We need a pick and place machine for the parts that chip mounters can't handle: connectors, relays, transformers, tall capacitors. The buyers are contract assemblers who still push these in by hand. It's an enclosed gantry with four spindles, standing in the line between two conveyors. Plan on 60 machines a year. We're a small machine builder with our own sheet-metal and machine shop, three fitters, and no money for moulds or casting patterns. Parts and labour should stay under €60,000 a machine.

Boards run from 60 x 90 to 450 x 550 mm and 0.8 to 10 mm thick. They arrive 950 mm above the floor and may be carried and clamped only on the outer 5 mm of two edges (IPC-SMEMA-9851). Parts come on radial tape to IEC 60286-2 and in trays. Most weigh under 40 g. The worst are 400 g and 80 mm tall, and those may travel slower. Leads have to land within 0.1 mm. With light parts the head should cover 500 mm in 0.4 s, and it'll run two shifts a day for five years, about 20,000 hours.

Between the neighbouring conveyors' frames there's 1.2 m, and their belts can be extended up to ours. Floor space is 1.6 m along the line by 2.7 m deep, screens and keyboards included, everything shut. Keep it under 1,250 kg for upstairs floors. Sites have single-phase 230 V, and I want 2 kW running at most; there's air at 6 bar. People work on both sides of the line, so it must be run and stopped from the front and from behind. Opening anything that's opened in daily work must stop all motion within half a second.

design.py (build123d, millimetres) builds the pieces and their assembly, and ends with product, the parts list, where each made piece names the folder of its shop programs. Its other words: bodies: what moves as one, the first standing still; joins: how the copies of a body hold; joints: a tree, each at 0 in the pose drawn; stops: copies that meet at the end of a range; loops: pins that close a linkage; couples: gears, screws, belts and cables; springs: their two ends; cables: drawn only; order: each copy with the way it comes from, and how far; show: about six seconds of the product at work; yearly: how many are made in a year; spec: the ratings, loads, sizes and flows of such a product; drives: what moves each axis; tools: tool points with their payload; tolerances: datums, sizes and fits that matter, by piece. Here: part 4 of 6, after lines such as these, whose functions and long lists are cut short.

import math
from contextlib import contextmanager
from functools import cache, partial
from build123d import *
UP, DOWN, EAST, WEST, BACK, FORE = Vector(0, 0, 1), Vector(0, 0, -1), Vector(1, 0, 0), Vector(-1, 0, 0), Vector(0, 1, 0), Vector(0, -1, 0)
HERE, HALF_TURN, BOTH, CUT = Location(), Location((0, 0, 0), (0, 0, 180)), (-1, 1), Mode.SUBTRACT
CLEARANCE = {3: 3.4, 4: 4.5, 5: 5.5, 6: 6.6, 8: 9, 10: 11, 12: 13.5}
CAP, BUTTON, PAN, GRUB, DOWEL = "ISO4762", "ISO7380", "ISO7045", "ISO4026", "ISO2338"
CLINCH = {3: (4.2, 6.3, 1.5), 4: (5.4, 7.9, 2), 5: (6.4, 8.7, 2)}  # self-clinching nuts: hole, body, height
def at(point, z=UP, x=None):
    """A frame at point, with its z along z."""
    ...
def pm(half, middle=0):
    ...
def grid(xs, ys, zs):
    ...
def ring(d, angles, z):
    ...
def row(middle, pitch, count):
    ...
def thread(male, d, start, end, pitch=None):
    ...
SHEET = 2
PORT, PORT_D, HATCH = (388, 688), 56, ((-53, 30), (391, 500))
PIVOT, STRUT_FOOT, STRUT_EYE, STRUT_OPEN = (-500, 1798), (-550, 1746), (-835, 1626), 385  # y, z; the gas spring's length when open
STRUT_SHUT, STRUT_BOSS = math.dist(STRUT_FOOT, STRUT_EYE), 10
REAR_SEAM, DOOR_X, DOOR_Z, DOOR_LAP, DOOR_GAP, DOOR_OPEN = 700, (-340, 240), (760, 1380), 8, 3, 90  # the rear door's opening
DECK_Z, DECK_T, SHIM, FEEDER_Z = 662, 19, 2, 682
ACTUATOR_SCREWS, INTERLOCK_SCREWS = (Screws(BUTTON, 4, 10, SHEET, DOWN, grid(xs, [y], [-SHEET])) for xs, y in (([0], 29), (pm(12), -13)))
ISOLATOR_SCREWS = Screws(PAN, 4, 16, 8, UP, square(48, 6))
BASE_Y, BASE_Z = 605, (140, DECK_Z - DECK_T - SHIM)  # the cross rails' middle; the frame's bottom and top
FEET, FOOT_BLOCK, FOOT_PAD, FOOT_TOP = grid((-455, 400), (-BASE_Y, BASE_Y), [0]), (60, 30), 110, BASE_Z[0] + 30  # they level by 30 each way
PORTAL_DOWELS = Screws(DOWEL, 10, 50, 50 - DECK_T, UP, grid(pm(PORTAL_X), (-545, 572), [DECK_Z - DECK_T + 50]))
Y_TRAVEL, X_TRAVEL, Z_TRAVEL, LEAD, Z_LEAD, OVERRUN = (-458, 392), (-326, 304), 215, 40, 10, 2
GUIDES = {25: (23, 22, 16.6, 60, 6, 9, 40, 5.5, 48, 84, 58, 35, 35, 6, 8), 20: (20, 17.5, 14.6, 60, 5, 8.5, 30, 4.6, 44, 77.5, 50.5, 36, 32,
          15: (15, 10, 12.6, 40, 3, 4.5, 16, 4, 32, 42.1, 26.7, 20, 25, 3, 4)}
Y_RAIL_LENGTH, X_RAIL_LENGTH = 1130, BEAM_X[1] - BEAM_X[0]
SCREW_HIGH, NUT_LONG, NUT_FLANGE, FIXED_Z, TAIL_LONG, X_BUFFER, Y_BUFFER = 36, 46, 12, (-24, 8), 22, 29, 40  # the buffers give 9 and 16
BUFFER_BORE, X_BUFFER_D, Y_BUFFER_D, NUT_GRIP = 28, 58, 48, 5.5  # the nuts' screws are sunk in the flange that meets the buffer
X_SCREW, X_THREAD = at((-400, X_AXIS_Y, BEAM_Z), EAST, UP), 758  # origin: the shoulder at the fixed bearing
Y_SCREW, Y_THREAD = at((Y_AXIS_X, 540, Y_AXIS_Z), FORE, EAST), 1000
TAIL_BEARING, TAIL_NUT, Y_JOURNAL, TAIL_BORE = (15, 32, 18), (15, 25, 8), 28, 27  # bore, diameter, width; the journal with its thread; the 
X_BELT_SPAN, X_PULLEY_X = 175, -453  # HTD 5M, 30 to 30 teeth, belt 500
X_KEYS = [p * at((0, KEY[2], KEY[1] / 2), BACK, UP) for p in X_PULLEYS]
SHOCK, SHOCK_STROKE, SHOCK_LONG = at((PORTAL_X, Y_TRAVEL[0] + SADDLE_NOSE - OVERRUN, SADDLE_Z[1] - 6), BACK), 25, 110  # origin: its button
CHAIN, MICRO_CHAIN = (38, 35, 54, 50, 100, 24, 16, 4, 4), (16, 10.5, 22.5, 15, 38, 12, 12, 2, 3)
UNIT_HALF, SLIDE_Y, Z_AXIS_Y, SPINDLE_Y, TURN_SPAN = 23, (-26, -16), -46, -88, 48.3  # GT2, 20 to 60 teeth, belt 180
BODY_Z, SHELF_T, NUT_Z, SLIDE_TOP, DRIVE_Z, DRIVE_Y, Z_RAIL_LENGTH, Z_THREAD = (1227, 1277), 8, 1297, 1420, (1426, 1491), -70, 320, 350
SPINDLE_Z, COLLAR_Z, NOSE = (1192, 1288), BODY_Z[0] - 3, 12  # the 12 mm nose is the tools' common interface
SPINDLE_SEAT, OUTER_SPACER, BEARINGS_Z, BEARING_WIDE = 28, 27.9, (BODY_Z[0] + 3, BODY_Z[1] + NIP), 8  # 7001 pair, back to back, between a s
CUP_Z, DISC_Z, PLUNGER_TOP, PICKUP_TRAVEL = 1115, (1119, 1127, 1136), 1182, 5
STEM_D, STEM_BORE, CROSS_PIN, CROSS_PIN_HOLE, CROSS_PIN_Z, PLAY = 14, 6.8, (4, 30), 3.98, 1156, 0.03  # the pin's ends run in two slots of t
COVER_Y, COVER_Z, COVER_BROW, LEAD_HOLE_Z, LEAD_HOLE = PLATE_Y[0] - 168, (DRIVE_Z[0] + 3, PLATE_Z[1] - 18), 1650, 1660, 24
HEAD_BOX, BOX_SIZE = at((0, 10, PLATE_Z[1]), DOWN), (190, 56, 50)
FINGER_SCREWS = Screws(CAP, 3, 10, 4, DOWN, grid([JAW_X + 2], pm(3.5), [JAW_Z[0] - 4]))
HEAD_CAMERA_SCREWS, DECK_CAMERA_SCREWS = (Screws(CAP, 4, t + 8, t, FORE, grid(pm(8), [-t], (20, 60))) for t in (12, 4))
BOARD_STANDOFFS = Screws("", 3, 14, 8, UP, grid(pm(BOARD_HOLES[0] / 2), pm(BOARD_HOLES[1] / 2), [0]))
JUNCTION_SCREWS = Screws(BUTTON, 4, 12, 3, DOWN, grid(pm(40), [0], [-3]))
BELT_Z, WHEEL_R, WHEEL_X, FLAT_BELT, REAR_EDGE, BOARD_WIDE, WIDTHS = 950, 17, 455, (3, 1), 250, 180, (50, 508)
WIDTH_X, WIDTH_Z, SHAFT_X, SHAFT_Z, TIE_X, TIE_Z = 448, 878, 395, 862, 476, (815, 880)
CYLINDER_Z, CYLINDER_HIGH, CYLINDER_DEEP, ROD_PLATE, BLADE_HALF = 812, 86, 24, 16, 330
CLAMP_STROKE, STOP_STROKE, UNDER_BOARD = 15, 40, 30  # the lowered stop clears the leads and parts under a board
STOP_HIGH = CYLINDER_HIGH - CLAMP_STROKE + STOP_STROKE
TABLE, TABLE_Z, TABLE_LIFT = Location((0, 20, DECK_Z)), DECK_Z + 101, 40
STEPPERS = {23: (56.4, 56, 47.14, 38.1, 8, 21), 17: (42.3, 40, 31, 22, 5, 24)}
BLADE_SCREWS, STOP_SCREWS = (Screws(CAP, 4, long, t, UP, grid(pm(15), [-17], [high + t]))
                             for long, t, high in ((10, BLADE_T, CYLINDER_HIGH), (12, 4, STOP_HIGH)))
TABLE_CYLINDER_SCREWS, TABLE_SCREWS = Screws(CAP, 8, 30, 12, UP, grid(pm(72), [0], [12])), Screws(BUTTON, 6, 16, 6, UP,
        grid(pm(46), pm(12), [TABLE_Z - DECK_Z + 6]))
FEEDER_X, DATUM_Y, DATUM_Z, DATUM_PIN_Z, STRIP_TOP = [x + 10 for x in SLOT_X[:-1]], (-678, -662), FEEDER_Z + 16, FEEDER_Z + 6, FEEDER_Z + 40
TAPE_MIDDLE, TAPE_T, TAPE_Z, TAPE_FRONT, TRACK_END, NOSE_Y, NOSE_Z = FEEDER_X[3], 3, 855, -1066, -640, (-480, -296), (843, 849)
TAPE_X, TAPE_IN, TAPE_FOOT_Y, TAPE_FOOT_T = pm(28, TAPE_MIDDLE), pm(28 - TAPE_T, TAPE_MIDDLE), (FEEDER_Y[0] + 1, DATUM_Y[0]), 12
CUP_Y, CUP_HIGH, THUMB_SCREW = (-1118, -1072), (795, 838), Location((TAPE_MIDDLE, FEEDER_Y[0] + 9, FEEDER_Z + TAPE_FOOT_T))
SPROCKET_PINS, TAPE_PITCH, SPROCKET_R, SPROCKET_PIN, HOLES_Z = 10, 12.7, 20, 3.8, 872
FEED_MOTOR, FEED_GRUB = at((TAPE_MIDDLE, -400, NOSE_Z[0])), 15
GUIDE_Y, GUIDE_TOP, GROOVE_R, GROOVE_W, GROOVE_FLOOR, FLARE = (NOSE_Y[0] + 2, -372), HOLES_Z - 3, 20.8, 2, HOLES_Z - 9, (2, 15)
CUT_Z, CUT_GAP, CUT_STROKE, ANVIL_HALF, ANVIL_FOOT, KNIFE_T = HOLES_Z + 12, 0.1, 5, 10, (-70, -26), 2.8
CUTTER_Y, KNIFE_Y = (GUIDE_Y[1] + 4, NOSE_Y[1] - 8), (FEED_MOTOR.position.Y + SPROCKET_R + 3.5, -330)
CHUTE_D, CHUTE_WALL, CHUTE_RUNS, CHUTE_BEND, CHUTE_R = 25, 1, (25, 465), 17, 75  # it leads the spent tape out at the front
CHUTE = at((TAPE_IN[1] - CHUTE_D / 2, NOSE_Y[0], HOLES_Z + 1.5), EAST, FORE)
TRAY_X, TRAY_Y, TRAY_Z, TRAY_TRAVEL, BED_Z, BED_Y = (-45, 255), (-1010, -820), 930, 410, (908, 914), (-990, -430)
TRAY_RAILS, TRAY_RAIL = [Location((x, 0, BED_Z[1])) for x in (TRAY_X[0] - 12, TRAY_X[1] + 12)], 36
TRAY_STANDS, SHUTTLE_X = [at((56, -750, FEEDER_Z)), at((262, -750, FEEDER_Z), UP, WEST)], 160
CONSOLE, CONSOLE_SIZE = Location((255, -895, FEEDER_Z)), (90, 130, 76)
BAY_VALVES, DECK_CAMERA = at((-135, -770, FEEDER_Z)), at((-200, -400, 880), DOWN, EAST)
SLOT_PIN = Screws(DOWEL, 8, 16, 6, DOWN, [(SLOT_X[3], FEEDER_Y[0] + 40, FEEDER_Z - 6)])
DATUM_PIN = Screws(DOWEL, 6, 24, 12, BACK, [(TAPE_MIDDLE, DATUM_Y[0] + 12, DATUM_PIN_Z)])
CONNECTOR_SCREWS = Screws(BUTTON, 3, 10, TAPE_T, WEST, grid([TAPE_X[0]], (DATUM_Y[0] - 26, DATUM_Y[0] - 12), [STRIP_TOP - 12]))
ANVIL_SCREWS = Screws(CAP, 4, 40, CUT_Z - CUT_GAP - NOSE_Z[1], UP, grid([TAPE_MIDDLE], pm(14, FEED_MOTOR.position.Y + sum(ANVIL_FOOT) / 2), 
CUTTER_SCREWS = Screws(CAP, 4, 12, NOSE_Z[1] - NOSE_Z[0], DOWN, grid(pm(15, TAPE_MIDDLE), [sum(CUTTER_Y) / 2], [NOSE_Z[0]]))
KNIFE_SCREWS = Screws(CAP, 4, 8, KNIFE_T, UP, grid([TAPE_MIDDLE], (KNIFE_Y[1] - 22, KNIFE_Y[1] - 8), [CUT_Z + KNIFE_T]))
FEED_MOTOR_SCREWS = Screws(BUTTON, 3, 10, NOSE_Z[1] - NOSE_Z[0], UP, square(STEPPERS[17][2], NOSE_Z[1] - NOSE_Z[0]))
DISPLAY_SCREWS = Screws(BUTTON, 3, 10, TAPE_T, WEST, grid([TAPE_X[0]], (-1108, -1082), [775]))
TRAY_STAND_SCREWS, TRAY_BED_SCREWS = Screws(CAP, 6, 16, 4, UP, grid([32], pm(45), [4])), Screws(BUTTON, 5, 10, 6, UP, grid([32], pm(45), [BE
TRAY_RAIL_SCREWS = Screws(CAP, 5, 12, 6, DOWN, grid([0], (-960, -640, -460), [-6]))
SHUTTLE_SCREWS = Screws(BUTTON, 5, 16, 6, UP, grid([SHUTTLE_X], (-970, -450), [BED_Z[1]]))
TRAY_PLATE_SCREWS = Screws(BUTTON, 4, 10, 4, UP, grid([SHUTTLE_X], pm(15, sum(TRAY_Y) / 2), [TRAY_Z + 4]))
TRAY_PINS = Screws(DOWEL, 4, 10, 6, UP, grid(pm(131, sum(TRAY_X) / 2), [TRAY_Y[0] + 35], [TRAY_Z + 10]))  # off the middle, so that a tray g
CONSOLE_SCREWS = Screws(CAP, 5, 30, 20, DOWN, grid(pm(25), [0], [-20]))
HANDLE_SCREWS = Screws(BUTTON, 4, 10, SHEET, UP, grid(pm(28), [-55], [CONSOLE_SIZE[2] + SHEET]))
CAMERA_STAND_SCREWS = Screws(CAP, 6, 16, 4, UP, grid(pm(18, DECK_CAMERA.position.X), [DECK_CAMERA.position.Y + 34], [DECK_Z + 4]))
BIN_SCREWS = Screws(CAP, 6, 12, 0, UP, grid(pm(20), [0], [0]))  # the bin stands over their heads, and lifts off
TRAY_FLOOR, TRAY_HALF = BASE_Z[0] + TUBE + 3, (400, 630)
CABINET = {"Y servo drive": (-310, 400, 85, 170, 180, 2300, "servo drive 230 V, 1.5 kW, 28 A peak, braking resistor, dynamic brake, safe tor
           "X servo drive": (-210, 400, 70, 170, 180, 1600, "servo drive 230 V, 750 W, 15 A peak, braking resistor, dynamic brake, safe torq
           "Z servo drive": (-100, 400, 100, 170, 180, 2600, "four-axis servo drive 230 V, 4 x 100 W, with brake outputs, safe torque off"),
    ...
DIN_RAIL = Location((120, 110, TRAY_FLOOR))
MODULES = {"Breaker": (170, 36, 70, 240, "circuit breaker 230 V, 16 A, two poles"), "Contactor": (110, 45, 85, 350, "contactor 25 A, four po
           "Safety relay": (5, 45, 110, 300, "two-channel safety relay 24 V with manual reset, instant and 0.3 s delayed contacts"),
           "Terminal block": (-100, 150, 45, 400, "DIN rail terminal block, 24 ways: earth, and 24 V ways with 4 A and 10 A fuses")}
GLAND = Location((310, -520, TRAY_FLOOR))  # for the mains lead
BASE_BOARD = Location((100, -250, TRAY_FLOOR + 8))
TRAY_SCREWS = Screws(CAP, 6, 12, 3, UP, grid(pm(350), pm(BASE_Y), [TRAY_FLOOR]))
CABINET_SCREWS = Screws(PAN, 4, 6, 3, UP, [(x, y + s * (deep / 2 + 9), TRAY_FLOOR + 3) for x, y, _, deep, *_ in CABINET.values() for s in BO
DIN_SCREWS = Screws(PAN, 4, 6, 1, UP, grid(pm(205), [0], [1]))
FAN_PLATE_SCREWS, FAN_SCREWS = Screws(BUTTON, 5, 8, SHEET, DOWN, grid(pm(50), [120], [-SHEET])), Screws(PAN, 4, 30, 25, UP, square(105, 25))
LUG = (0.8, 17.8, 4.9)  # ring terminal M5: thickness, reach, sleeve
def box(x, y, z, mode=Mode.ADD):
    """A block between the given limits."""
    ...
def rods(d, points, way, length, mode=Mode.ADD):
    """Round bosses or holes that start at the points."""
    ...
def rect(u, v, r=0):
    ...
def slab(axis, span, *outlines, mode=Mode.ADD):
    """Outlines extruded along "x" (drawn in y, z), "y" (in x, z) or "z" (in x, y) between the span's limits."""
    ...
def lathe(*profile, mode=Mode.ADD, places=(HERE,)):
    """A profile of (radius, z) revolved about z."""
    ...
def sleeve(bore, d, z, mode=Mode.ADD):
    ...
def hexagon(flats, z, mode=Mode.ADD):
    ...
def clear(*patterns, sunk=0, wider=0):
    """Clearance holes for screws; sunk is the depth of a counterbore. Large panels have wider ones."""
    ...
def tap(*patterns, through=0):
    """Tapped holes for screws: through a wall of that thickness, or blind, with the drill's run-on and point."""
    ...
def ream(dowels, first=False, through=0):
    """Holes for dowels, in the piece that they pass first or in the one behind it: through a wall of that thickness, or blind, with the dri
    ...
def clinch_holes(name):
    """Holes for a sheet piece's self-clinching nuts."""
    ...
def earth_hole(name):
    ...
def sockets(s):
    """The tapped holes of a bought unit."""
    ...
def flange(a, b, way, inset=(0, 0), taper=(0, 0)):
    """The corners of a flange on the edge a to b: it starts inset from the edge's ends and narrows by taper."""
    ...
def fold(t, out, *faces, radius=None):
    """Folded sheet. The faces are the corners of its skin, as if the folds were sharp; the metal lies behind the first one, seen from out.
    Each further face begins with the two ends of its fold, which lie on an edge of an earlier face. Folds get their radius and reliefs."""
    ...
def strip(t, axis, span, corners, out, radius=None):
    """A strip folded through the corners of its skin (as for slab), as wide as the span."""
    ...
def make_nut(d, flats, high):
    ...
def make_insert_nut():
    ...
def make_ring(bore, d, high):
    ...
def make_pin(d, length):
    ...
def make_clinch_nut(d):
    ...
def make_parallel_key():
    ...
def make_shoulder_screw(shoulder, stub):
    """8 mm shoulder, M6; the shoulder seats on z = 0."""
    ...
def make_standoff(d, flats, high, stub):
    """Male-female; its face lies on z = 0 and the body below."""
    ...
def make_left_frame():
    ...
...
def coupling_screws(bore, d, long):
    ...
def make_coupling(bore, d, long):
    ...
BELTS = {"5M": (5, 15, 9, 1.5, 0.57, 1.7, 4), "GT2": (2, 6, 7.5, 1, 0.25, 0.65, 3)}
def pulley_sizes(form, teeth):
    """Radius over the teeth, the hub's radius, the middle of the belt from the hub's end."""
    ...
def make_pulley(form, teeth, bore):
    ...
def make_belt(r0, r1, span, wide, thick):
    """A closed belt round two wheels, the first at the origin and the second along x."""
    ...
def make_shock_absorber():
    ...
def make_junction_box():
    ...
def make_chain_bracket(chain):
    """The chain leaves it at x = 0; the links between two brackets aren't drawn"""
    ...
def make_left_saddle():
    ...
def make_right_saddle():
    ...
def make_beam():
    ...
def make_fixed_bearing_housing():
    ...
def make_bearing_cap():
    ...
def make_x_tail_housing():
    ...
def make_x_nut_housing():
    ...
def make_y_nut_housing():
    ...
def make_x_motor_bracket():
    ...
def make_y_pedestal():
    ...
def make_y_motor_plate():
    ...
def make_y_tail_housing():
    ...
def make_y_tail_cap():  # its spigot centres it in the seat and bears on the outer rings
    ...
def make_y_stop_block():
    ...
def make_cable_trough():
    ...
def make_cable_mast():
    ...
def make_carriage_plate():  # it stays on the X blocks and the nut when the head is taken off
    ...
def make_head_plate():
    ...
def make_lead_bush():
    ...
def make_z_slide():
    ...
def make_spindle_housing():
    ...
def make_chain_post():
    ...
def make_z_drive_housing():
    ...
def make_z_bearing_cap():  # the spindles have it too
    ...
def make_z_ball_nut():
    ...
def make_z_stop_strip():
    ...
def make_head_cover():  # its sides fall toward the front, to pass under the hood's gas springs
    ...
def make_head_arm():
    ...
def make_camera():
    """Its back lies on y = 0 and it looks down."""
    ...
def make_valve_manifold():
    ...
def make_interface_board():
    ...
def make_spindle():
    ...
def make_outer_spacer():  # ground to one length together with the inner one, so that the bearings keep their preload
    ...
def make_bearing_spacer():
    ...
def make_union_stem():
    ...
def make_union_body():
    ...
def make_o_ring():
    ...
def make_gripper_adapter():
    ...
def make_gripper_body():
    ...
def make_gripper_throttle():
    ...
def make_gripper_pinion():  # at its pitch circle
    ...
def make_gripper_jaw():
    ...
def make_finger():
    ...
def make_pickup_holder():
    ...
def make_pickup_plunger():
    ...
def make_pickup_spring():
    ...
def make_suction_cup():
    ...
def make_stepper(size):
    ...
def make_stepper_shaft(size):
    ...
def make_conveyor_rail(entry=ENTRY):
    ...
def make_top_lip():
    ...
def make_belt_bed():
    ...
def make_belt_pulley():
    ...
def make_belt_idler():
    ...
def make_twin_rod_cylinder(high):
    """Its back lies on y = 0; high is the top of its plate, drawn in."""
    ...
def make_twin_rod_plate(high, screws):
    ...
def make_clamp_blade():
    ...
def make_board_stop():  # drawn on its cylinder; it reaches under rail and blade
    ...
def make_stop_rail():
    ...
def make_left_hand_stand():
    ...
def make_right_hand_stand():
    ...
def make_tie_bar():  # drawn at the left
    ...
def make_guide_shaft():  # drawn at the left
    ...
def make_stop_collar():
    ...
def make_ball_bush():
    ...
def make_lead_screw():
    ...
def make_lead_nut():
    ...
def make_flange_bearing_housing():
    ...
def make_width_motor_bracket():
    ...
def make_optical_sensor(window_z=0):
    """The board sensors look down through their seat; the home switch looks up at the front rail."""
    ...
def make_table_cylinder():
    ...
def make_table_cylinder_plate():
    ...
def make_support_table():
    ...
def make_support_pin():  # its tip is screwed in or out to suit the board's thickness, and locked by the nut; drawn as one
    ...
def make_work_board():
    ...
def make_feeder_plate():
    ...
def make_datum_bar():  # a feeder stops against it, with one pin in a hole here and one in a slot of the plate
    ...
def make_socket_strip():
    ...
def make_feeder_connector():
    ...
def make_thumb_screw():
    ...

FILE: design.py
def tape_side(front):
    """A side plate's outline."""
    heel, toe, rim = -975, DATUM_Y[0] - 2, TAPE_Z + 1
    return [(heel, FEEDER_Z), (heel, 752), *front, (CUP_Y[0], CUP_HIGH[0]), (TAPE_FRONT, CUP_HIGH[0]), (TAPE_FRONT, rim, 16), (TRACK_END, rim, 14),
            (TRACK_END + 20, NOSE_Z[1], 14), (NOSE_Y[1], NOSE_Z[1]), (NOSE_Y[1], 810, 10), (-520, 745, 20), (toe, STRIP_TOP + 6, 3), (toe, FEEDER_Z)]


def make_tape_feeder_left_side():
    with BuildPart() as side:
        slab("x", (TAPE_X[0], TAPE_IN[0]), tape_side([(-1038, 752), (-1038, 688, 3), (-1047, 688, 3), (-1047, 752), (-1090, 752), (-1090, 655, 8),
                                                      (CUP_Y[0], 655, 8)]))
        clear(DISPLAY_SCREWS, CONNECTOR_SCREWS)
    return side.part


def make_tape_feeder_right_side():
    with BuildPart() as side:
        slab("x", (TAPE_IN[1], TAPE_X[1]), tape_side([(CUP_Y[0], 752, 3)]))
    return side.part


def make_tape_feeder_foot():
    with BuildPart() as foot:
        box(TAPE_IN, TAPE_FOOT_Y, (FEEDER_Z, FEEDER_Z + TAPE_FOOT_T))
        rods(CLEARANCE[5], [THUMB_SCREW.position], DOWN, TAPE_FOOT_T, CUT)
        ream(SLOT_PIN, through=TAPE_FOOT_T)
        ream(DATUM_PIN)
    return foot.part


def make_tape_track():
    with BuildPart() as track:
        strip(SHEET, "x", TAPE_IN, [(TAPE_FRONT, CUP_HIGH[0]), (TAPE_FRONT, TAPE_Z), (TRACK_END, TAPE_Z)], FORE, radius=14)
    return track.part


def make_nose_plate():
    thick = NOSE_Z[1] - NOSE_Z[0]
    with BuildPart() as plate:
        box(TAPE_IN, NOSE_Y, NOSE_Z)
        rods(STEPPERS[17][3] + 0.3, [FEED_MOTOR.position], UP, thick, CUT)
        clear(FEED_MOTOR_SCREWS.on(FEED_MOTOR), CUTTER_SCREWS)
        tap(ANVIL_SCREWS, through=thick)
    return plate.part


def groove_paths():
    """The middle of the tape's groove in plan, about the sprocket's axis: in, round and out toward the chute; and the two sides of its flared mouth."""
    front, out = GUIDE_Y[0] - FEED_MOTOR.position.Y - GROOVE_W, CHUTE.position.X - TAPE_MIDDLE
    leaves = math.atan2(front, out) + math.acos(GROOVE_R / math.hypot(out, front))
    tangent = (GROOVE_R * math.cos(leaves), GROOVE_R * math.sin(leaves))
    way = Wire([Edge.make_line((-GROOVE_R, front), (-GROOVE_R, 0)), Edge.make_three_point_arc((-GROOVE_R, 0), (0, GROOVE_R), tangent),
                Edge.make_line(tangent, (out, front))])
    return [way, *[Wire([Edge.make_line((x, front), (-GROOVE_R, front + FLARE[1]))]) for x in pm(FLARE[0], -GROOVE_R)]]


def make_tape_guide():  # it stands the tape on edge and keeps it on the pins
    centre, high = FEED_MOTOR.position, GUIDE_TOP - NOSE_Z[1]
    with BuildPart() as guide:
        box(TAPE_X, GUIDE_Y, (NOSE_Z[1], GUIDE_TOP))
        for path in groove_paths():
            extrude(Location((centre.X, centre.Y, GROOVE_FLOOR)) * Face(path.offset_2d(GROOVE_W / 2)), amount=GUIDE_TOP - GROOVE_FLOOR, dir=UP, mode=CUT)
        rods(18, [centre + UP * (NOSE_Z[1] - centre.Z)], UP, high, CUT)
        rods(6.6, [centre + UP * FEED_GRUB], EAST, TAPE_X[1] - centre.X, CUT)  # for the sprocket's set screw
        rods(8.5, [p.position for p in FEED_MOTOR_SCREWS.on(FEED_MOTOR).places], UP, 3, CUT)
        clear(ANVIL_SCREWS)
    return guide.part


def make_anvil():  # it reaches over the sprocket, and backs the leads while they are sheared
    (x, y, _), top = FEED_MOTOR.position, CUT_Z - CUT_GAP
    with BuildPart() as anvil:
        with BuildSketch(Plane.XY.offset(CUT_Z - 4)), Locations((x, y)):
            Circle(SPROCKET_R - 0.1)
            Rectangle(2 * ANVIL_HALF, 2 * SPROCKET_R, mode=Mode.INTERSECT)
            Rectangle(2 * ANVIL_HALF, -ANVIL_FOOT[0], align=(Align.CENTER, Align.MAX))
        extrude(amount=4 - CUT_GAP)
        box(pm(ANVIL_HALF, x), [y + v for v in ANVIL_FOOT], (GUIDE_TOP, top))
        clear(ANVIL_SCREWS)
    return anvil.part


def make_lead_knife(bevel=KNIFE_T):
    (edge, heel), top = KNIFE_Y, CUT_Z + KNIFE_T
    with BuildPart() as knife:
        slab("x", pm(6, TAPE_MIDDLE), [(edge, CUT_Z), (heel, CUT_Z), (heel, top), (edge + bevel, top)])
        clear(KNIFE_SCREWS)
    return knife.part


def make_cutter_cylinder():
    with BuildPart() as body:
        box(TAPE_IN, CUTTER_Y, (NOSE_Z[1], CUT_Z - 8))
        box(pm(6.05, TAPE_MIDDLE), CUTTER_Y, (CUT_Z - 12.05, CUT_Z), CUT)
        sockets(CUTTER_SCREWS)
    return body.part


def make_cutter_table():
    y = (CUTTER_Y[0] + CUT_STROKE, CUTTER_Y[1] - 8)
    with BuildPart() as table:
        box(pm(20, TAPE_MIDDLE), y, (CUT_Z - 7.95, CUT_Z))
        box(pm(6, TAPE_MIDDLE), y, (CUT_Z - 12, CUT_Z))
        sockets(KNIFE_SCREWS)
    return table.part


def make_tape_chute():
    with BuildPart() as chute:
        with BuildLine() as path:
            mouth = Line((0, 0), (CHUTE_RUNS[0], 0))
            bend = JernArc(mouth @ 1, mouth % 1, CHUTE_R, CHUTE_BEND)
            Line(bend @ 1, bend @ 1 + (bend % 1) * CHUTE_RUNS[1])
        with BuildSketch(Plane.YZ):
            Circle(CHUTE_D / 2)
            Circle(CHUTE_D / 2 - CHUTE_WALL, mode=CUT)
        sweep(path=path.wire())
    return chute.part


def make_scrap_cup():
    (x0, x1), (y0, y1), (z0, z1) = TAPE_X, CUP_Y, CUP_HIGH
    c = [Vector(x, y, z0) for x, y, _ in rect((x0, x1), (y0, y1))]
    with BuildPart() as cup:
        fold(1, DOWN, c, *[flange(c[k - 1], c[k], UP * (z1 - z0), (2.2, 2.2)) for k in range(4)])
    return cup.part


def make_feeder_display():
    with BuildPart() as display:
        box(TAPE_IN, (CUP_Y[0] + 1, CUP_Y[1]), (755, CUP_HIGH[0] - 2))
        slab("y", (CUP_Y[0] - 1, CUP_Y[0] + 1), *[rect(pm(6, x), (768, 784), 1) for x in row(sum(TAPE_X) / 2, 15, 3)])
        sockets(DISPLAY_SCREWS)
    return display.part


def make_tape_sprocket():
    """Its tapered pins fill the tape's holes; z runs along the motor's shaft."""
    z = HOLES_Z - FEED_MOTOR.position.Z
    with BuildPart() as sprocket:
        lathe((2.5, 8), (8, 8), (8, z - 2.5), (SPROCKET_R, z - 2.5), (SPROCKET_R, z + 4), (2.5, z + 4))
        lathe((0, -1), (SPROCKET_PIN / 2, -1), (SPROCKET_PIN / 2, 1.5), (1, 4), (0, 4),
              places=[at(p, (p[0], p[1], 0)) for p in ring(2 * SPROCKET_R, row(0, 360 / SPROCKET_PINS, SPROCKET_PINS), z)])
        rods(3, [(0, 0, FEED_GRUB)], EAST, 8, CUT)
    return sprocket.part


# ---------------------------------------------------------------- tray feeder, camera stand and bin

def make_tray_stand():
    high = BED_Z[0] - FEEDER_Z
    with BuildPart() as plate:
        strip(4, "y", pm(60), [(48, 0), (0, 0), (0, high), (48, high)], DOWN)
        clear(TRAY_STAND_SCREWS)
        tap(TRAY_BED_SCREWS, through=4)
    return plate.part


def make_tray_bed():
    with BuildPart() as bed:
        slab("z", BED_Z, rect((TRAY_X[0] - 30, TRAY_X[1] + 30), BED_Y, 4))
        slab("z", BED_Z, rect(pm(14, SHUTTLE_X), (sum(TRAY_Y) / 2 - 27, sum(TRAY_Y) / 2 + TRAY_TRAVEL + 27), 4), mode=CUT)
        clear(TRAY_BED_SCREWS.on(*TRAY_STANDS), TRAY_RAIL_SCREWS.on(*TRAY_RAILS), SHUTTLE_SCREWS)
    return bed.part


def tray_rail_section():
    h, (low, high) = TRAY_RAIL / 2, (TRAY_Z - BED_Z[1] - 0.5, TRAY_Z - BED_Z[1] + 4.5)
    half = [(h, 0), (h, low), (h - 7, low), (h - 7, high), (h, high), (h, TRAY_RAIL), (4, TRAY_RAIL), (4, TRAY_RAIL - 3), (8, TRAY_RAIL - 3),
            (8, TRAY_RAIL - 9)]
    return half + [(-x, z) for x, z in half[::-1]]


def make_tray_rail():
    with BuildPart() as rail:
        slab("y", (TRAY_Y[0] + 10, TRAY_Y[1] + TRAY_TRAVEL), tray_rail_section())
        tap(TRAY_RAIL_SCREWS)
    return rail.part


def make_shuttle_cylinder():
    with BuildPart() as body:
        box(pm(16, SHUTTLE_X), (BED_Y[0] + 8, BED_Y[1] - 8), (BED_Z[0] - 26, BED_Z[0]))
        box(pm(5.05, SHUTTLE_X), (sum(TRAY_Y) / 2 - 25, sum(TRAY_Y) / 2 + TRAY_TRAVEL + 25), (BED_Z[0] - 18, BED_Z[0]), CUT)
        sockets(SHUTTLE_SCREWS)
    return body.part


def make_shuttle_carriage():
    with BuildPart() as carriage:
        box(pm(12, SHUTTLE_X), pm(25, sum(TRAY_Y) / 2), (BED_Z[0] + 0.05, TRAY_Z))
        box(pm(5, SHUTTLE_X), pm(25, sum(TRAY_Y) / 2), (BED_Z[0] - 17.95, BED_Z[0] + 0.05))
        sockets(TRAY_PLATE_SCREWS)
    return carriage.part


def make_tray_plate():
    with BuildPart() as plate:
        slab("z", (TRAY_Z, TRAY_Z + 4), rect(TRAY_X, TRAY_Y, 4))
        clear(TRAY_PLATE_SCREWS)
        ream(TRAY_PINS, through=4)
    return plate.part


def make_part_tray():
    z = TRAY_Z + 4
    with BuildPart() as tray:
        slab("z", (z, z + 7), rect((TRAY_X[0] + 10, TRAY_X[1] - 10), (TRAY_Y[0] + 2, TRAY_Y[1] - 2), 3))
        slab("z", (z + 4, z + 7), *[rect(pm(11, x), pm(12, y)) for x in row(sum(TRAY_X) / 2, 27, 9) for y in row(sum(TRAY_Y) / 2, 30, 6)], mode=CUT)
        rods(10, [p.position for p in TRAY_PLATE_SCREWS.places], UP, 3, CUT)
        (hole, slot), d = (p.position for p in TRAY_PINS.places), TRAY_PINS.d + 0.05  # two pins locate it
        rods(d, [hole + UP], DOWN, 7, CUT)
        with BuildSketch(Plane.XY.offset(z)), Locations((slot.X, slot.Y)):
            SlotCenterToCenter(2, d)
        extrude(amount=7, mode=CUT)
    return tray.part


def make_tray_console():
    w, long, high = CONSOLE_SIZE
    with BuildPart() as console:
        slab("x", pm(w / 2), [(-long / 2, 0), (long / 2, 0), (long / 2, high + 25), (-40, high + 6), (-40, high), (-long / 2, high)])
        sockets(CONSOLE_SCREWS)
        sockets(HANDLE_SCREWS)
    return console.part


KEYPAD = CONSOLE * at((0, 12.5, CONSOLE_SIZE[2] + 15.5), (0, -19, 105))


def make_keypad():
    with BuildPart() as keypad:
        slab("z", (0, 1.5), rect(pm(42), pm(50), 5))
        slab("z", (1.5, 2.5), *[rect(pm(7, x), pm(7, y), 2) for x in row(0, 20, 3) for y in (-30, -10)])
    return keypad.part


def make_tray_handle():
    w, _, high = CONSOLE_SIZE
    c = [Vector(x, y, high + SHEET) for x, y, _ in rect(pm(w / 2), (-180, -44))]
    with BuildPart() as handle:
        fold(SHEET, UP, c, flange(c[0], c[1], DOWN * 24, (4.5, 4.5)), flange(c[1], c[2], DOWN * 24, (4.5, 26)), flange(c[3], c[0], DOWN * 24, (26, 4.5)))
        clear(HANDLE_SCREWS)
    return handle.part


def make_camera_stand():
    x, y, z = DECK_CAMERA.position
    with BuildPart() as plate:
        strip(4, "x", pm(28, x), [(y + 48, DECK_Z), (y, DECK_Z), (y, z - 5)], DOWN)
        clear(CAMERA_STAND_SCREWS, DECK_CAMERA_SCREWS.on(DECK_CAMERA))
    return plate.part


def make_reject_bin():
    c = [Vector(x, y, 0) for x, y, _ in rect(pm(45), pm(55))]
    with BuildPart() as box_:
        fold(SHEET, DOWN, c, *[flange(c[k - 1], c[k], UP * 60, (4.5, 4.5)) for k in range(4)])
        rods(11, [p.position for p in BIN_SCREWS.places], UP, SHEET, CUT)
    return box_.part


# ---------------------------------------------------------------- electrics

def make_electrical_tray():
    (x, y), z = TRAY_HALF, TRAY_FLOOR - 3
    with BuildPart() as tray:
        strip(3, "y", pm(y), [(-x, z + 35), (-x, z), (x, z), (x, z + 35)], WEST)
        rods(20.4, [GLAND.position], DOWN, 3, CUT)
        clear(TRAY_SCREWS)
        earth_hole("Electrical tray")
        tap(CABINET_SCREWS, DIN_SCREWS.on(DIN_RAIL), BOARD_STANDOFFS.on(BASE_BOARD), through=3)
    return tray.part


def make_cabinet_unit(wide, deep, high):
    with BuildPart() as unit:
        box(pm(wide / 2), pm(deep / 2), (0, high))
        slab("z", (0, 3), rect(pm(12), pm(deep / 2 + 16)))  # ears
        slab("x", (wide / 2 - 8, wide / 2), *[rect(pm(3, y), (10, high)) for y in row(0, 14, int(deep // 14) - 1)], mode=CUT)  # cooling ribs
        slab("z", (high, high + 10), *[rect(pm(10), pm(deep / 9, y)) for y in row(0, deep / 3.4, 3)])  # keyed plugs
        rods(CLEARANCE[4], grid([0], pm(deep / 2 + 9), [0]), UP, 3, CUT)
    return unit.part


def make_din_rail():
    with BuildPart() as rail:  # EN 60715, 35 x 7.5
        half = [(13.5, 0), (13.5, 6.5), (17.5, 6.5), (17.5, 7.5), (12.5, 7.5), (12.5, 1)]
        slab("x", pm(220), half + [(-y, z) for y, z in half[::-1]])
        clear(DIN_SCREWS)
    return rail.part


def make_din_module(wide, high):
    with BuildPart() as module:
        half = [(17.5, 7.5), (17.5, 6.5), (16.9, 6.5), (17.6, 4), (42, 4), (42, 0.6 * high), (23, 0.6 * high), (23, high)]
        slab("x", pm(wide / 2), half + [(-y, z) for y, z in half[::-1]])
    return module.part


def make_fan_plate():
    with BuildPart() as plate:
        slab("z", (-SHEET, 0), rect(pm(66), (-66, 135), 4))
        slab("z", (-SHEET, 0), *[rect(pm(math.sqrt(56 ** 2 - y ** 2) - 4), pm(2.5, y), 2) for y in row(0, 8, 13)], mode=CUT)  # finger guard
        clear(FAN_PLATE_SCREWS)
        clinch_holes("Fan plate")
    return plate.part


def make_fan():
    with BuildPart() as fan:
        slab("z", (0, 25), rect(pm(60), pm(60), 6))
        sleeve(44, 114, (0, 25), CUT)
        with PolarLocations(39, 7), Locations(Location((0, 0, 12.5), (35, 0, 0))):
            Box(38, 24, 1.5)
        clear(FAN_SCREWS)
    return fan.part


def make_ring_terminal():
    thick, reach, d = LUG
    with BuildPart() as lug:
        sleeve(5.3, 9.5, (0, thick))
        box((3, 9), pm(1.7), (0, thick))
        rods(d, [(7.3, 0, d / 2)], EAST, reach - 7.3)
    return lug.part


def make_cable_gland():
    with BuildPart() as gland:
        hexagon(24, (0, 5))
        lathe((0, -8), (10, -8), (10, 0), (11.5, 0), (11.5, 24, 4), (0, 24))
        rods(11, [(0, 0, -8)], UP, 32, CUT)
    return gland.part


def make_ferrite():
    with BuildPart() as ferrite:
        slab("x", pm(24), rect(pm(12), pm(12), 3))
        rods(9, [(-24, 0, 0)], EAST, 48, CUT)
    return ferrite.part


def make_round_plug():
    with BuildPart() as plug:
        lathe((0, 0), (8, 0), (10, -10), (15, -18), (15, -45), (17, -45), (17, -62), (0, -62))
    return plug.part


# ---------------------------------------------------------------- parts list

PIECES, MAKERS, PLACES, BODIES, JOINS, STEPS = {}, {}, {}, {"frame": []}, [], [[]]
S235, DC01, GALVANISED, STAINLESS = "mild steel S235", "steel DC01", "galvanised steel DX51D", "stainless steel 304"
ALU, EXTRUDED = "aluminium 6061-T6", "aluminium 6063-T6"
WHITE, CHARCOAL, BLACK, GREY, PLASTIC = "#f6f6f3 paint", "#3a3c40 paint", "#17181a paint", "#7a7e82 paint", "black plastic"


def made(material, finish, *makers, **words):
    for maker in makers:
        folder = maker.__name__.removeprefix("make_")
        name = folder.replace("_", " ").capitalize()
        PIECES[name], MAKERS[name] = {"folder": folder, "material": material, "finish": finish, **words}, maker


def standard(name, text, maker, *sizes, **words):
    PIECES[name], MAKERS[name] = {"bought": text, **words}, partial(maker, *sizes)


def bought(text, material, finish, *parts):
    """A unit as sold. Each of its parts is (name, maker, grams) and may have a fourth entry with words of its own."""
    for name, maker, grams, *words in parts:
        standard(name, text, maker, **{"material": material, "finish": finish, "grams": grams, **(words[0] if words else {})})


def tapped(*patterns):
    return {"threads": [t for s in patterns for t in s.threads()]}


def threaded(male, d, z, pitch=None):
    return thread(male, d, (0, 0, z[0]), (0, 0, z[1]), pitch)


made(S235, BLACK, make_lower_cross_rail, make_upper_cross_rail, make_lower_long_rail, make_upper_long_rail, make_leg, make_left_side_rail,
     make_right_side_rail, make_deck, make_left_portal, make_right_portal)
made(S235, BLACK, make_foot_block, threads=[threaded(False, 20, (BASE_Z[0] - FOOT_BLOCK[1], BASE_Z[0]))])

made(DC01, WHITE, make_left_frame, make_right_frame, make_top_cap, make_left_service_panel, make_right_service_panel, make_left_lower_panel,
     make_right_lower_panel, make_foot_cover, make_isolator_housing, make_roof, make_rear_cover, make_rear_panel, make_button_plate, make_blanking_plate,
     make_keyboard_tray, make_trackball_tray, make_rear_door)
made(S235, WHITE, make_frame_cleat, make_nut_plate, make_monitor_arm, make_keyboard_arm)
made(DC01, CHARCOAL, make_hood, make_left_cheek, make_right_cheek)
made(S235, CHARCOAL, make_hood_side)
made(DC01, BLACK, make_window_frame, make_bay_liner, make_shelf, make_head_cover, make_tape_feeder_left_side, make_tape_feeder_right_side, make_tape_track,
     make_scrap_cup, make_tray_handle, make_reject_bin)
made(S235, BLACK, make_left_hood_bracket, make_right_hood_bracket, make_tape_feeder_foot, make_nose_plate, make_tape_chute, make_tray_stand,
     make_camera_stand)
made(S235, BLACK, make_strut_boss, threads=[threaded(False, 6, (0, STRUT_BOSS))])
made(DC01, "zinc steel", make_side_bracket, make_chain_post, make_cable_trough, make_cable_mast, make_head_arm, make_z_bearing_cap)
made(S235, "zinc steel", make_left_hand_stand, make_right_hand_stand, make_width_motor_bracket, make_stop_rail, make_bearing_cap)
made(GALVANISED, "zinc steel", make_electrical_tray, make_fan_plate)
made(ALU, "aluminium", make_left_saddle, make_right_saddle, make_beam, make_x_tail_housing, make_x_nut_housing, make_y_nut_housing, make_x_motor_bracket,
     make_y_pedestal, make_y_motor_plate, make_y_tail_housing, make_head_plate, make_z_slide, make_spindle_housing, make_z_drive_housing, make_z_stop_strip,
     make_carriage_plate, make_conveyor_rail, make_belt_pulley, make_tie_bar, make_feeder_plate, make_datum_bar, make_tape_guide, make_tray_bed, make_tray_plate)
made(EXTRUDED, "aluminium", make_tray_rail)
made(ALU, "black anodised", make_gripper_adapter, make_pickup_holder)
made(S235, "blackened steel", make_fixed_bearing_housing, make_support_table)
made("tool steel O1", "blackened steel", make_finger, make_anvil, make_lead_knife)
made("stainless steel 303", "stainless steel", make_spindle, make_bearing_spacer, make_outer_spacer)
made("stainless steel 303", "blackened steel", make_pickup_plunger)
made(STAINLESS, "stainless steel", make_top_lip, make_belt_bed, make_clamp_blade, make_board_stop)
made("hardened shaft steel", "ground steel", make_guide_shaft)
made("spring steel", "bright steel", make_pickup_spring)
made("acetal (POM)", "white plastic", make_belt_idler)
made("PC", "#2b2d30 clear plastic", make_window)
made("acrylic", "#5fe04a plastic", make_light_strip)
made("acrylic", PLASTIC, make_badge)
made("FR4", "green plastic", make_interface_board)
made(ALU, "aluminium", make_y_stop_block)
made(S235, "blackened steel", make_y_tail_cap)

standard("Foot lock nut", "ISO4035 M20", make_nut, 20, 30, 10)
standard("Portal dowel", f"{DOWEL} {PORTAL_DOWELS.d}x{PORTAL_DOWELS.length}", make_pin, PORTAL_DOWELS.d, PORTAL_DOWELS.length)
bought("hardened dowel pin ISO 8734, 4 x 30", "bearing steel 100Cr6", "ground steel", ("Cross pin", partial(make_pin, *CROSS_PIN), 3))
bought(f"laminated shim ring 9 x 40 x {SHIM}, peeled to suit", STAINLESS, "stainless steel", ("Deck shim", partial(make_ring, 9, 40, SHIM), 19))
standard("Window stud", "STUD M4x12", make_pin, 4, 12, finish=CHARCOAL)
standard("Earth stud", "STUD M5x12", make_pin, 5, 12)
standard("Earth nut", "ISO7040 M5", make_insert_nut)
for d in CLINCH:
    standard(f"Clinch nut M{d}", f"CLINCH M{d}", make_clinch_nut, d)
standard("Window nut", "ISO4032 M4", make_nut, 4, 7, 3.2)
standard("Rubber bumper", "FOOT 10x3", make_rubber_foot)
standard("Tool O-ring", "ORING 7x1.5", make_o_ring)
bought("angular contact ball bearing 7001, sealed, one of a matched pair, light preload, 12 x 28 x 8", "bearing steel 100Cr6", "ground steel",
       ("Spindle bearing inner ring", partial(make_bearing_ring, NOSE, SPINDLE_SEAT, BEARING_WIDE, False), 6),
       ("Spindle bearing outer ring", partial(make_bearing_ring, NOSE, SPINDLE_SEAT, BEARING_WIDE, True), 15))
for long, stub in ((10, 9), (12, 6)):
    bought(f"shoulder screw 8 x {long}, M6 x {stub}, 12.9", "alloy steel 42CrMo4", "blackened steel",
           (f"Shoulder screw 8x{long}", partial(make_shoulder_screw, long, stub), 7 + 0.4 * long, {"threads": [threaded(True, 6, (0, -stub))]}))
bought("nylon spacer 8.2 x 16 x 3", "PA6", "white plastic", ("Pivot washer", partial(make_ring, 8.2, 16, 3), 0.6))
bought("parallel key DIN6885 A 6 x 6 x 20", "steel C45", "bright steel", ("Parallel key", make_parallel_key, 5.3))
for name, d, flats in (("Panel standoff", 4, 7), ("Board standoff", 3, 5.5)):
    bought(f"hexagon standoff M{d} x 8, male-female", S235, "zinc steel",
           (name, partial(make_standoff, d, flats, 8, 2 * d), d - 1, {"threads": [threaded(False, d, (0, -6)), threaded(True, d, (-8, -8 - 2 * d))]}))
bought(f"levelling foot M20, pad {FOOT_PAD}, 20 kN", "cast iron", "zinc steel",
       ("Levelling foot", make_levelling_foot, 1300, {"threads": [threaded(True, 20, (52, FOOT_TOP))]}))

for axis, size, long, kg_per_m, block, rating in (("Y", 25, Y_RAIL_LENGTH, 3.2, 510, 26.5), ("X", 20, X_RAIL_LENGTH, 2.2, 300, 17.8),
                                                  ("Z", 15, Z_RAIL_LENGTH, 1.06, 60, 4.61)):
    high, along, across, d, deep = GUIDES[size][6], *GUIDES[size][11:]
    bought(f"profile rail and carriage {'miniature ' * (size == 15)}{size}, standard, {long} long, {rating} kN", "bearing steel 100Cr6", "ground steel",
           (f"{axis} rail", partial(make_profile_rail, size, long), round(kg_per_m * long)),
           (f"{axis} rail block", partial(make_rail_block, size), block,
            {"threads": [thread(False, d, (x, y, z), (x, y, z - deep)) for x, y, z in grid(pm(along / 2), pm(across / 2), [high])]}))
for name, axis, text, case, rotor in (("Y", "y", "1.5 kW, 4.8 N m, 14.3 N m peak", 5300, 390), ("X", "x", "750 W, 2.4 N m, 7.2 N m peak", 2300, 290),
                                      ("Z", "z", "100 W, 0.32 N m, 0.95 N m peak, brake 0.35 N m", 630, 43),
                                      ("Rotation", "turn", "50 W, 0.16 N m, 0.48 N m peak", 300, 31)):
    bought(f"AC servo motor 230 V, {text}, 3000 rpm, absolute encoder", "aluminium A380", BLACK, (f"{name} motor", partial(make_servo, axis), case),
           (f"{name} motor shaft", partial(make_servo_shaft, axis), rotor, {"material": "steel C45", "finish": "bright steel"}))
Y_TAIL_THREAD = threaded(True, TAIL_NUT[0], (Y_THREAD + TAIL_BEARING[2], Y_THREAD + Y_JOURNAL), 1)  # M15 x 1 for the tail's lock nut
# The nuts return their balls through end caps, and are ordered for a speed factor dn of 100 000 or more
for axis, long, end, tail, key, tail_threads in (("Y", Y_THREAD, 57, Y_JOURNAL, None, [Y_TAIL_THREAD]), ("X", X_THREAD, 80, 20, X_SCREW.inverse() * X_KEYS[0], [])):
    bought(f"ball screw and nut 25 x {LEAD}, thread {long} long, counterbored flange, 12 kN", "bearing steel 100Cr6", "bright steel",
           (f"{axis} ball screw", partial(make_ball_screw, 25, long, 20, 36, 19, end, tail, key), round(3.5 * long + 250),
            {"threads": [threaded(True, 25, (0, long), LEAD), threaded(True, 20, (-36, -24), 1), *tail_threads]}),
           (f"{axis} ball nut", make_ball_nut, 660, {"threads": [threaded(False, 25, (-NUT_FLANGE, NUT_LONG - 1), LEAD)]}))
bought(f"ball screw and nut 12 x {Z_LEAD}, thread {Z_THREAD} long, 3.8 kN", "bearing steel 100Cr6", "bright steel",
       ("Z ball screw", partial(make_ball_screw, 12, Z_THREAD, 10, 26, 8, 38, 0), 245,
        {"threads": [threaded(True, 12, (0, Z_THREAD), Z_LEAD), threaded(True, 10, (-26, -16), 1)]}),
       ("Z ball nut", make_z_ball_nut, 140, {"threads": [threaded(False, 12, (0, 40), Z_LEAD)]}))
for name, number, sizes, grams in (("Fixed bearing", 7004, (20, 42, 24), 136), ("Tail bearing", 7002, TAIL_BEARING, 62), ("Z bearing", 7000, (10, 26, 16), 40)):
    bought(f"angular contact ball bearing {number}, sealed matched pair, {sizes[0]} x {sizes[1]} x {sizes[2]}", "bearing steel 100Cr6", "ground steel",
           (f"{name} inner ring", partial(make_bearing_ring, *sizes, False), 0.3 * grams),
           (f"{name} outer ring", partial(make_bearing_ring, *sizes, True), 0.7 * grams))
for bore, d, high, grams in ((20, 32, 11, 36), (*TAIL_NUT, 18), (12, 22, 8, 14), (10, 18, 8, 10)):
    bought(f"bearing lock nut M{bore} x 1, self-locking", "steel C45", "blackened steel",
           (f"Lock nut M{bore}", partial(make_lock_nut, bore, d, high), grams, {"threads": [threaded(False, bore, (0, high), 1)]}))
COUPLINGS = {"Y coupling": (19, 44, 50), "Small coupling": (8, 20, 26)}  # bore, diameter, length
for (name, sizes), torque, grams in zip(COUPLINGS.items(), (18, 1.5), (135, 14)):
    bought(f"bellows coupling, bores {sizes[0]}, clamping hubs, {torque} N m", ALU, "aluminium",
           (name, partial(make_coupling, *sizes), grams, tapped(coupling_screws(*sizes))))
PULLEYS = {"X pulley": ("5M", 30, 19, 6, 95), "Small pulley": ("GT2", 20, 8, 4, 6),
           "Spindle pulley": ("GT2", 60, NOSE, 6, 32)}  # form, teeth, bore, set screw's length, grams
for name, (form, teeth, bore, _, grams) in PULLEYS.items():
    hub, grub = BELTS[form][2], BELTS[form][6]
    bought(f"timing pulley {form}, {teeth} teeth, {BELTS[form][1]} mm belt, bore {bore}", ALU, "aluminium",
           (name, partial(make_pulley, form, teeth, bore), grams,
            {"threads": [thread(False, grub, (bore / 2, 0, hub / 2), (pulley_sizes(form, teeth)[1], 0, hub / 2))]}))
# The X motor's bracket has slots and the rotation motors float on their screws; the width belt is 0.2 % and the conveyor belts 2 % shorter than their paths.
for name, form, teeth, span, long, grams in (("X belt", "5M", (30, 30), X_BELT_SPAN, 500, 30), ("Spindle belt", "GT2", (60, 20), TURN_SPAN, 180, 2),
                                             ("Width belt", "GT2", (20, 20), 2 * WIDTH_X, 1828, 16)):
    bought(f"timing belt {form}, {BELTS[form][1]} wide, endless, {long} long", "rubber CR", "black rubber",
           (name, partial(make_belt, *[pulley_sizes(form, n)[0] for n in teeth], span, BELTS[form][1], BELTS[form][5]), grams))
# The wheels' centres are fixed: the conveyor belt is bought 2 % short of its way, which gives its tension
bought("flat conveyor belt 3 x 1, polyamide core of 4 N a mm of width at 1 %, fabric back, antistatic, endless, 1890 long", "rubber NBR", "black rubber",
       ("Conveyor belt", partial(make_belt, WHEEL_R, WHEEL_R, 2 * WHEEL_X, *FLAT_BELT), 7))
for name, d, long, grams in (("Buffer ring", X_BUFFER_D, X_BUFFER, 70), ("Y buffer ring", Y_BUFFER_D, Y_BUFFER, 57)):
    bought(f"urethane buffer ring {BUFFER_BORE} x {d} x {long}", "TPU", "#c9a23a plastic", (name, partial(make_ring, BUFFER_BORE, d, long), grams))
bought(f"hydraulic shock absorber M25 x 1.5, stroke {SHOCK_STROKE}, 136 J, with lock nuts", "steel C45", "blackened steel",
       ("Shock absorber", make_shock_absorber, 310, {"threads": [threaded(True, 25, (-SHOCK_STROKE, -SHOCK_STROKE - SHOCK_LONG), 1.5)]}),
       ("Shock absorber nut", partial(make_nut, 25, 32, 8), 25, {"threads": [threaded(False, 25, (0, 8), 1.5)]}))
bought(f"junction box {BOX_SIZE[0]} x {BOX_SIZE[1]} x {BOX_SIZE[2]} with keyed plugs", "PA6-GF30", PLASTIC,
       ("Junction box", make_junction_box, 330, tapped(JUNCTION_SCREWS)))
for axis, chain, long, grams in (("Y", CHAIN, 800, 60), ("X", CHAIN, 680, 60), ("Z", MICRO_CHAIN, 400, 5)):
    bought(f"end bracket, sold with its energy chain {chain[0]} x {chain[1]}, R{chain[4]}, {long} long", "PA6-GF30", PLASTIC,
           (f"{axis} chain bracket", partial(make_chain_bracket, chain), grams))

bought("machine vision camera 24 V 6 W with lens and ring light", ALU, BLACK, ("Camera", make_camera, 380, tapped(DECK_CAMERA_SCREWS)))
bought("valve manifold, four solenoid valves 24 V 1 W, with vacuum ejectors and pressure switches", ALU, "aluminium",
       ("Valve manifold", make_valve_manifold, 380))
bought("rotary union M6 for 4 mm hose, sealed", "brass C360", "chrome",
       ("Union stem", make_union_stem, 6, {"threads": [threaded(True, 6, (SPINDLE_Z[1], SPINDLE_Z[1] - 7))]}), ("Union body", make_union_body, 22))
bought("parallel gripper, air cylinder with two 10 mm pistons, jaws synchronised by rack and pinion, single acting, stroke 8", ALU, "aluminium",
       ("Gripper body", make_gripper_body, 42), ("Gripper throttle", make_gripper_throttle, 4, {"material": "brass C360", "finish": "chrome"}),
       ("Gripper pinion", make_gripper_pinion, 0.6, {"material": "stainless steel 420", "finish": "ground steel"}),
       ("Gripper jaw", make_gripper_jaw, 12, {"material": "stainless steel 420", "finish": "ground steel", **tapped(FINGER_SCREWS)}))
bought("vacuum suction cup 20, stud M5", "rubber NBR", "black rubber",
       ("Suction cup", make_suction_cup, 3, {"threads": [threaded(True, 5, (CUP_Z, CUP_Z + 5))]}))

for name, size, text, case, rotor, words in (("Conveyor", 23, "1.2 N m, 2.8 A", 670, 29, {}),
                                             ("Feeder", 17, "0.4 N m, 1.5 A", 270, 9, tapped(FEED_MOTOR_SCREWS))):
    bought(f"stepper motor NEMA {size}, 24 V, {text}", "aluminium A380", BLACK, (f"{name} motor", partial(make_stepper, size), case, words),
           (f"{name} motor shaft", partial(make_stepper_shaft, size), rotor, {"material": "steel C45", "finish": "bright steel"}))
for name, stroke, high, screws, case, rods_ in (("Twin-rod", CLAMP_STROKE, CYLINDER_HIGH, BLADE_SCREWS, 210, 85), ("Stop", STOP_STROKE, STOP_HIGH, STOP_SCREWS, 285, 105)):
    bought(f"twin-rod air cylinder, bore 16, stroke {stroke}, with position switches", ALU, "aluminium",
           (f"{name} cylinder", partial(make_twin_rod_cylinder, high), case), (f"{name} plate", partial(make_twin_rod_plate, high, screws), rods_, tapped(screws)))
bought(f"guided air cylinder, bore 32, stroke {TABLE_LIFT}, with position switches", ALU, "aluminium", ("Table cylinder", make_table_cylinder, 1250),
       ("Table cylinder plate", make_table_cylinder_plate, 720, tapped(TABLE_SCREWS)))
bought(f"rodless air cylinder, bore 16, stroke {TRAY_TRAVEL}, with position switches", ALU, "aluminium",
       ("Shuttle cylinder", make_shuttle_cylinder, 750, tapped(SHUTTLE_SCREWS)),
       ("Shuttle carriage", make_shuttle_carriage, 90, tapped(TRAY_PLATE_SCREWS)))
bought("flanged linear ball bush 16", "bearing steel 100Cr6", "ground steel", ("Ball bush", make_ball_bush, 120))
bought("lead screw Tr12 x 3 with flanged nut, ends machined", STAINLESS, "bright steel", ("Lead screw", make_lead_screw, 480),
       ("Lead nut", make_lead_nut, 42, {"material": "phosphor bronze", "finish": "bronze"}))
bought("oval flange ball bearing unit, bore 8", "zinc", "zinc steel", ("Flange bearing housing", make_flange_bearing_housing, 28),
       ("Flange bearing ring", partial(make_ring, 8, 14, 11), 8))
bought("optical proximity sensor 24 V, PNP", "PBT-GF30", PLASTIC, ("Optical sensor", make_optical_sensor, 10))
bought("optical home switch 24 V, PNP", "PBT-GF30", PLASTIC, ("Home switch", partial(make_optical_sensor, 8), 10))
bought("board support pin on a pot magnet, height adjustable by 12", "magnet", "stainless steel", ("Support pin", make_support_pin, 130))
bought("circuit board in work, 300 x 180", "FR4", "#1d6b3c plastic", ("Work board", make_work_board, 160, {"prop": True}))
bought("feeder control unit 24 V, RS-485, with stepper driver 1.5 A, valve output and three keys", "ABS", PLASTIC, ("Feeder display", make_feeder_display, 70, tapped(DISPLAY_SCREWS)))
bought(f"pin sprocket for {TAPE_PITCH} mm tape, {SPROCKET_PINS} pins, bore 5", ALU, "aluminium",
       ("Tape sprocket", make_tape_sprocket, 24, {"threads": [thread(False, 3, (2.5, 0, FEED_GRUB), (8, 0, FEED_GRUB))]}))
bought(f"slide table with twin air cylinder, bore 20, stroke {CUT_STROKE}, with its solenoid valve 24 V 1 W", ALU, "aluminium",
       ("Cutter cylinder", make_cutter_cylinder, 210, tapped(CUTTER_SCREWS)),
       ("Cutter table", make_cutter_table, 150, {"material": "stainless steel 420", "finish": "ground steel", **tapped(KNIFE_SCREWS)}))
bought(f"feeder socket strip, {len(FEEDER_X)} keyed sockets for 24 V, RS-485 and self-sealing air", "PA6-GF30", PLASTIC, ("Socket strip", make_socket_strip, 330))
bought("keyed feeder plug for 24 V, RS-485 and air", "PA6-GF30", PLASTIC, ("Feeder connector", make_feeder_connector, 40, tapped(CONNECTOR_SCREWS)))
bought("knurled thumb screw DIN 464, M5 x 20", S235, "zinc steel", ("Thumb screw", make_thumb_screw, 17, {"threads": [threaded(True, 5, (0, -20))]}))
bought("matrix tray for parts, 54 pockets", "PS", "#18a078 plastic", ("Part tray", make_part_tray, 240, {"prop": True}))
bought("tray feeder console 24 V with keypad", "ABS", PLASTIC, ("Tray console", make_tray_console, 420, tapped(CONSOLE_SCREWS, HANDLE_SCREWS)),
       ("Keypad", make_keypad, 20, {"finish": "#b9c2cf plastic"}))

for name, (_, _, wide, deep, high, grams, text) in CABINET.items():
    bought(text, ALU, GREY, (name, partial(make_cabinet_unit, wide, deep, high), grams))
for name, (_, wide, high, grams, text) in MODULES.items():
    bought(text, "PA6 V0", "light grey plastic", (name, partial(make_din_module, wide, high), grams))
bought("air service unit: lockable shut-off, filter, regulator 6 bar with gauge, and solenoid dump valve 24 V 2 W", ALU, GREY, ("Air unit", make_air_unit, 900))
bought("DIN rail 35 x 7.5, 440 long", GALVANISED, "zinc steel", ("DIN rail", make_din_rail, 150))
bought("fan 120 x 25, 24 V 4 W", "PBT-GF30", PLASTIC, ("Fan", make_fan, 160))
bought("circular plug for a feeder lead, 14 ways", "PA6-GF30", PLASTIC, ("Feeder plug", make_round_plug, 45))
bought("cable gland M20 x 1.5 with strain relief", "PA6", "light grey plastic",
       ("Cable gland", make_cable_gland, 9, {"threads": [threaded(True, 20, (0, -8), 1.5)]}))
bought("gland lock nut M20 x 1.5", "PA6", "light grey plastic",
       ("Gland nut", partial(make_nut, 20, 26, 5), 1.5, {"threads": [threaded(False, 20, (0, 5), 1.5)]}))
bought("earth cable lug for a 5 mm stud and 2.5 mm2, flat underside", "copper, tinned", "tin", ("Earth lug", make_ring_terminal, 0.9))
bought("snap-on ferrite for a 9 mm lead", "ferrite", PLASTIC, ("Ferrite", make_ferrite, 70))
bought("shaft collar 16 x 28 x 12, DIN 705", S235, "zinc steel", ("Stop collar", make_stop_collar, 36, {"threads": [thread(False, 6, (8, 0, 6), (14, 0, 6))]}))
bought("double-sided foam tape 12 x 0.8", "foam", "dark grey plastic", ("Foam tape", make_foam_tape, 4))
bought(f"hole plug {PORT_D}", "PA6", PLASTIC, ("Port plug", make_port_plug, 6))
bought("rubber grommet for a 44 hole", "rubber EPDM", "black rubber", ("Grommet", make_grommet, 16))
bought(f"rubber cable bush for a {LEAD_HOLE} hole in 12 mm plate", "rubber EPDM", "black rubber", ("Lead bush", make_lead_bush, 3))
bought(f"hood gas spring, rod 8, tube 18, {STRUT_OPEN} between the eyes, 450 N", S235, BLACK, ("Gas spring tube", make_gas_spring_tube, 133),
       ("Gas spring rod", make_gas_spring_rod, 95, {"material": "steel C45", "finish": "chrome"}))
for guard in ("Hood", "Door"):
    bought("coded magnetic safety switch 24 V, two channels", "PBT-GF30", "red plastic", (f"{guard} switch", make_interlock_switch, 25, tapped(INTERLOCK_SCREWS)))
    bought("coded magnet for a safety switch", "magnet", "red plastic", (f"{guard} magnet", make_interlock_magnet, 45, tapped(ACTUATOR_SCREWS)))
bought(f"screw-on door hinge 50 x 68 with a stop at {DOOR_OPEN} degrees", "zinc", BLACK, ("Fixed leaf", make_fixed_leaf, 85), ("Door leaf", make_door_leaf, 70))
bought("quarter-turn latch M20 x 1.5 with wing knob and detent", "zinc", BLACK,
       ("Latch housing", make_latch_housing, 30, {"threads": [threaded(True, 20, (0, -14), 1.5)]}), ("Latch knob", make_latch_knob, 55),
       ("Latch nut", partial(make_nut, 20, 26, 5), 9, {"finish": "zinc steel", "threads": [threaded(False, 20, (0, 5), 1.5)]}),
       ("Latch cam", make_latch_cam, 16, {"material": S235, "finish": "zinc steel"}))
BARREL, RING_NUT = {"threads": [threaded(True, 22, (0, -14), 1.5)]}, {"finish": PLASTIC, "threads": [threaded(False, 22, (-SHEET, -16), 1.5)]}
for name, colour, contact in (("Start", "#13824a", "NO"), ("Stop", "#b3201c", "NC")):
    bought(f"push button for a 22 mm hole, 24 V, with {contact} contact block", "PA6", f"{colour} plastic",
           (f"{name} bezel", make_button_bezel, 22, {"material": "zinc", "finish": "chrome", **BARREL}),
           (f"{name} button", make_button_cap, 4), (f"{name} contact block", make_contact_block, 35, RING_NUT))
bought("emergency stop for a 22 mm hole, 24 V, twist release, with two NC contacts", "PA6", "#c8241c plastic",
       ("Emergency stop bezel", make_emergency_stop_collar, 30, {"finish": "#f0c419 plastic", **BARREL}),
       ("Emergency stop button", make_emergency_stop_head, 18), ("Emergency stop contact block", make_contact_block, 35, RING_NUT))
bought("main switch 230 V, 25 A, two poles, with padlockable rotary handle", "PA6 V0", "#b5221e plastic",
       ("Isolator plate", make_isolator_plate, 25, {"finish": "#8a201c plastic"}),
       ("Isolator knob", make_isolator_knob, 30), ("Main switch", make_isolator_body, 160, {"finish": "light grey plastic", **tapped(ISOLATOR_SCREWS)}))
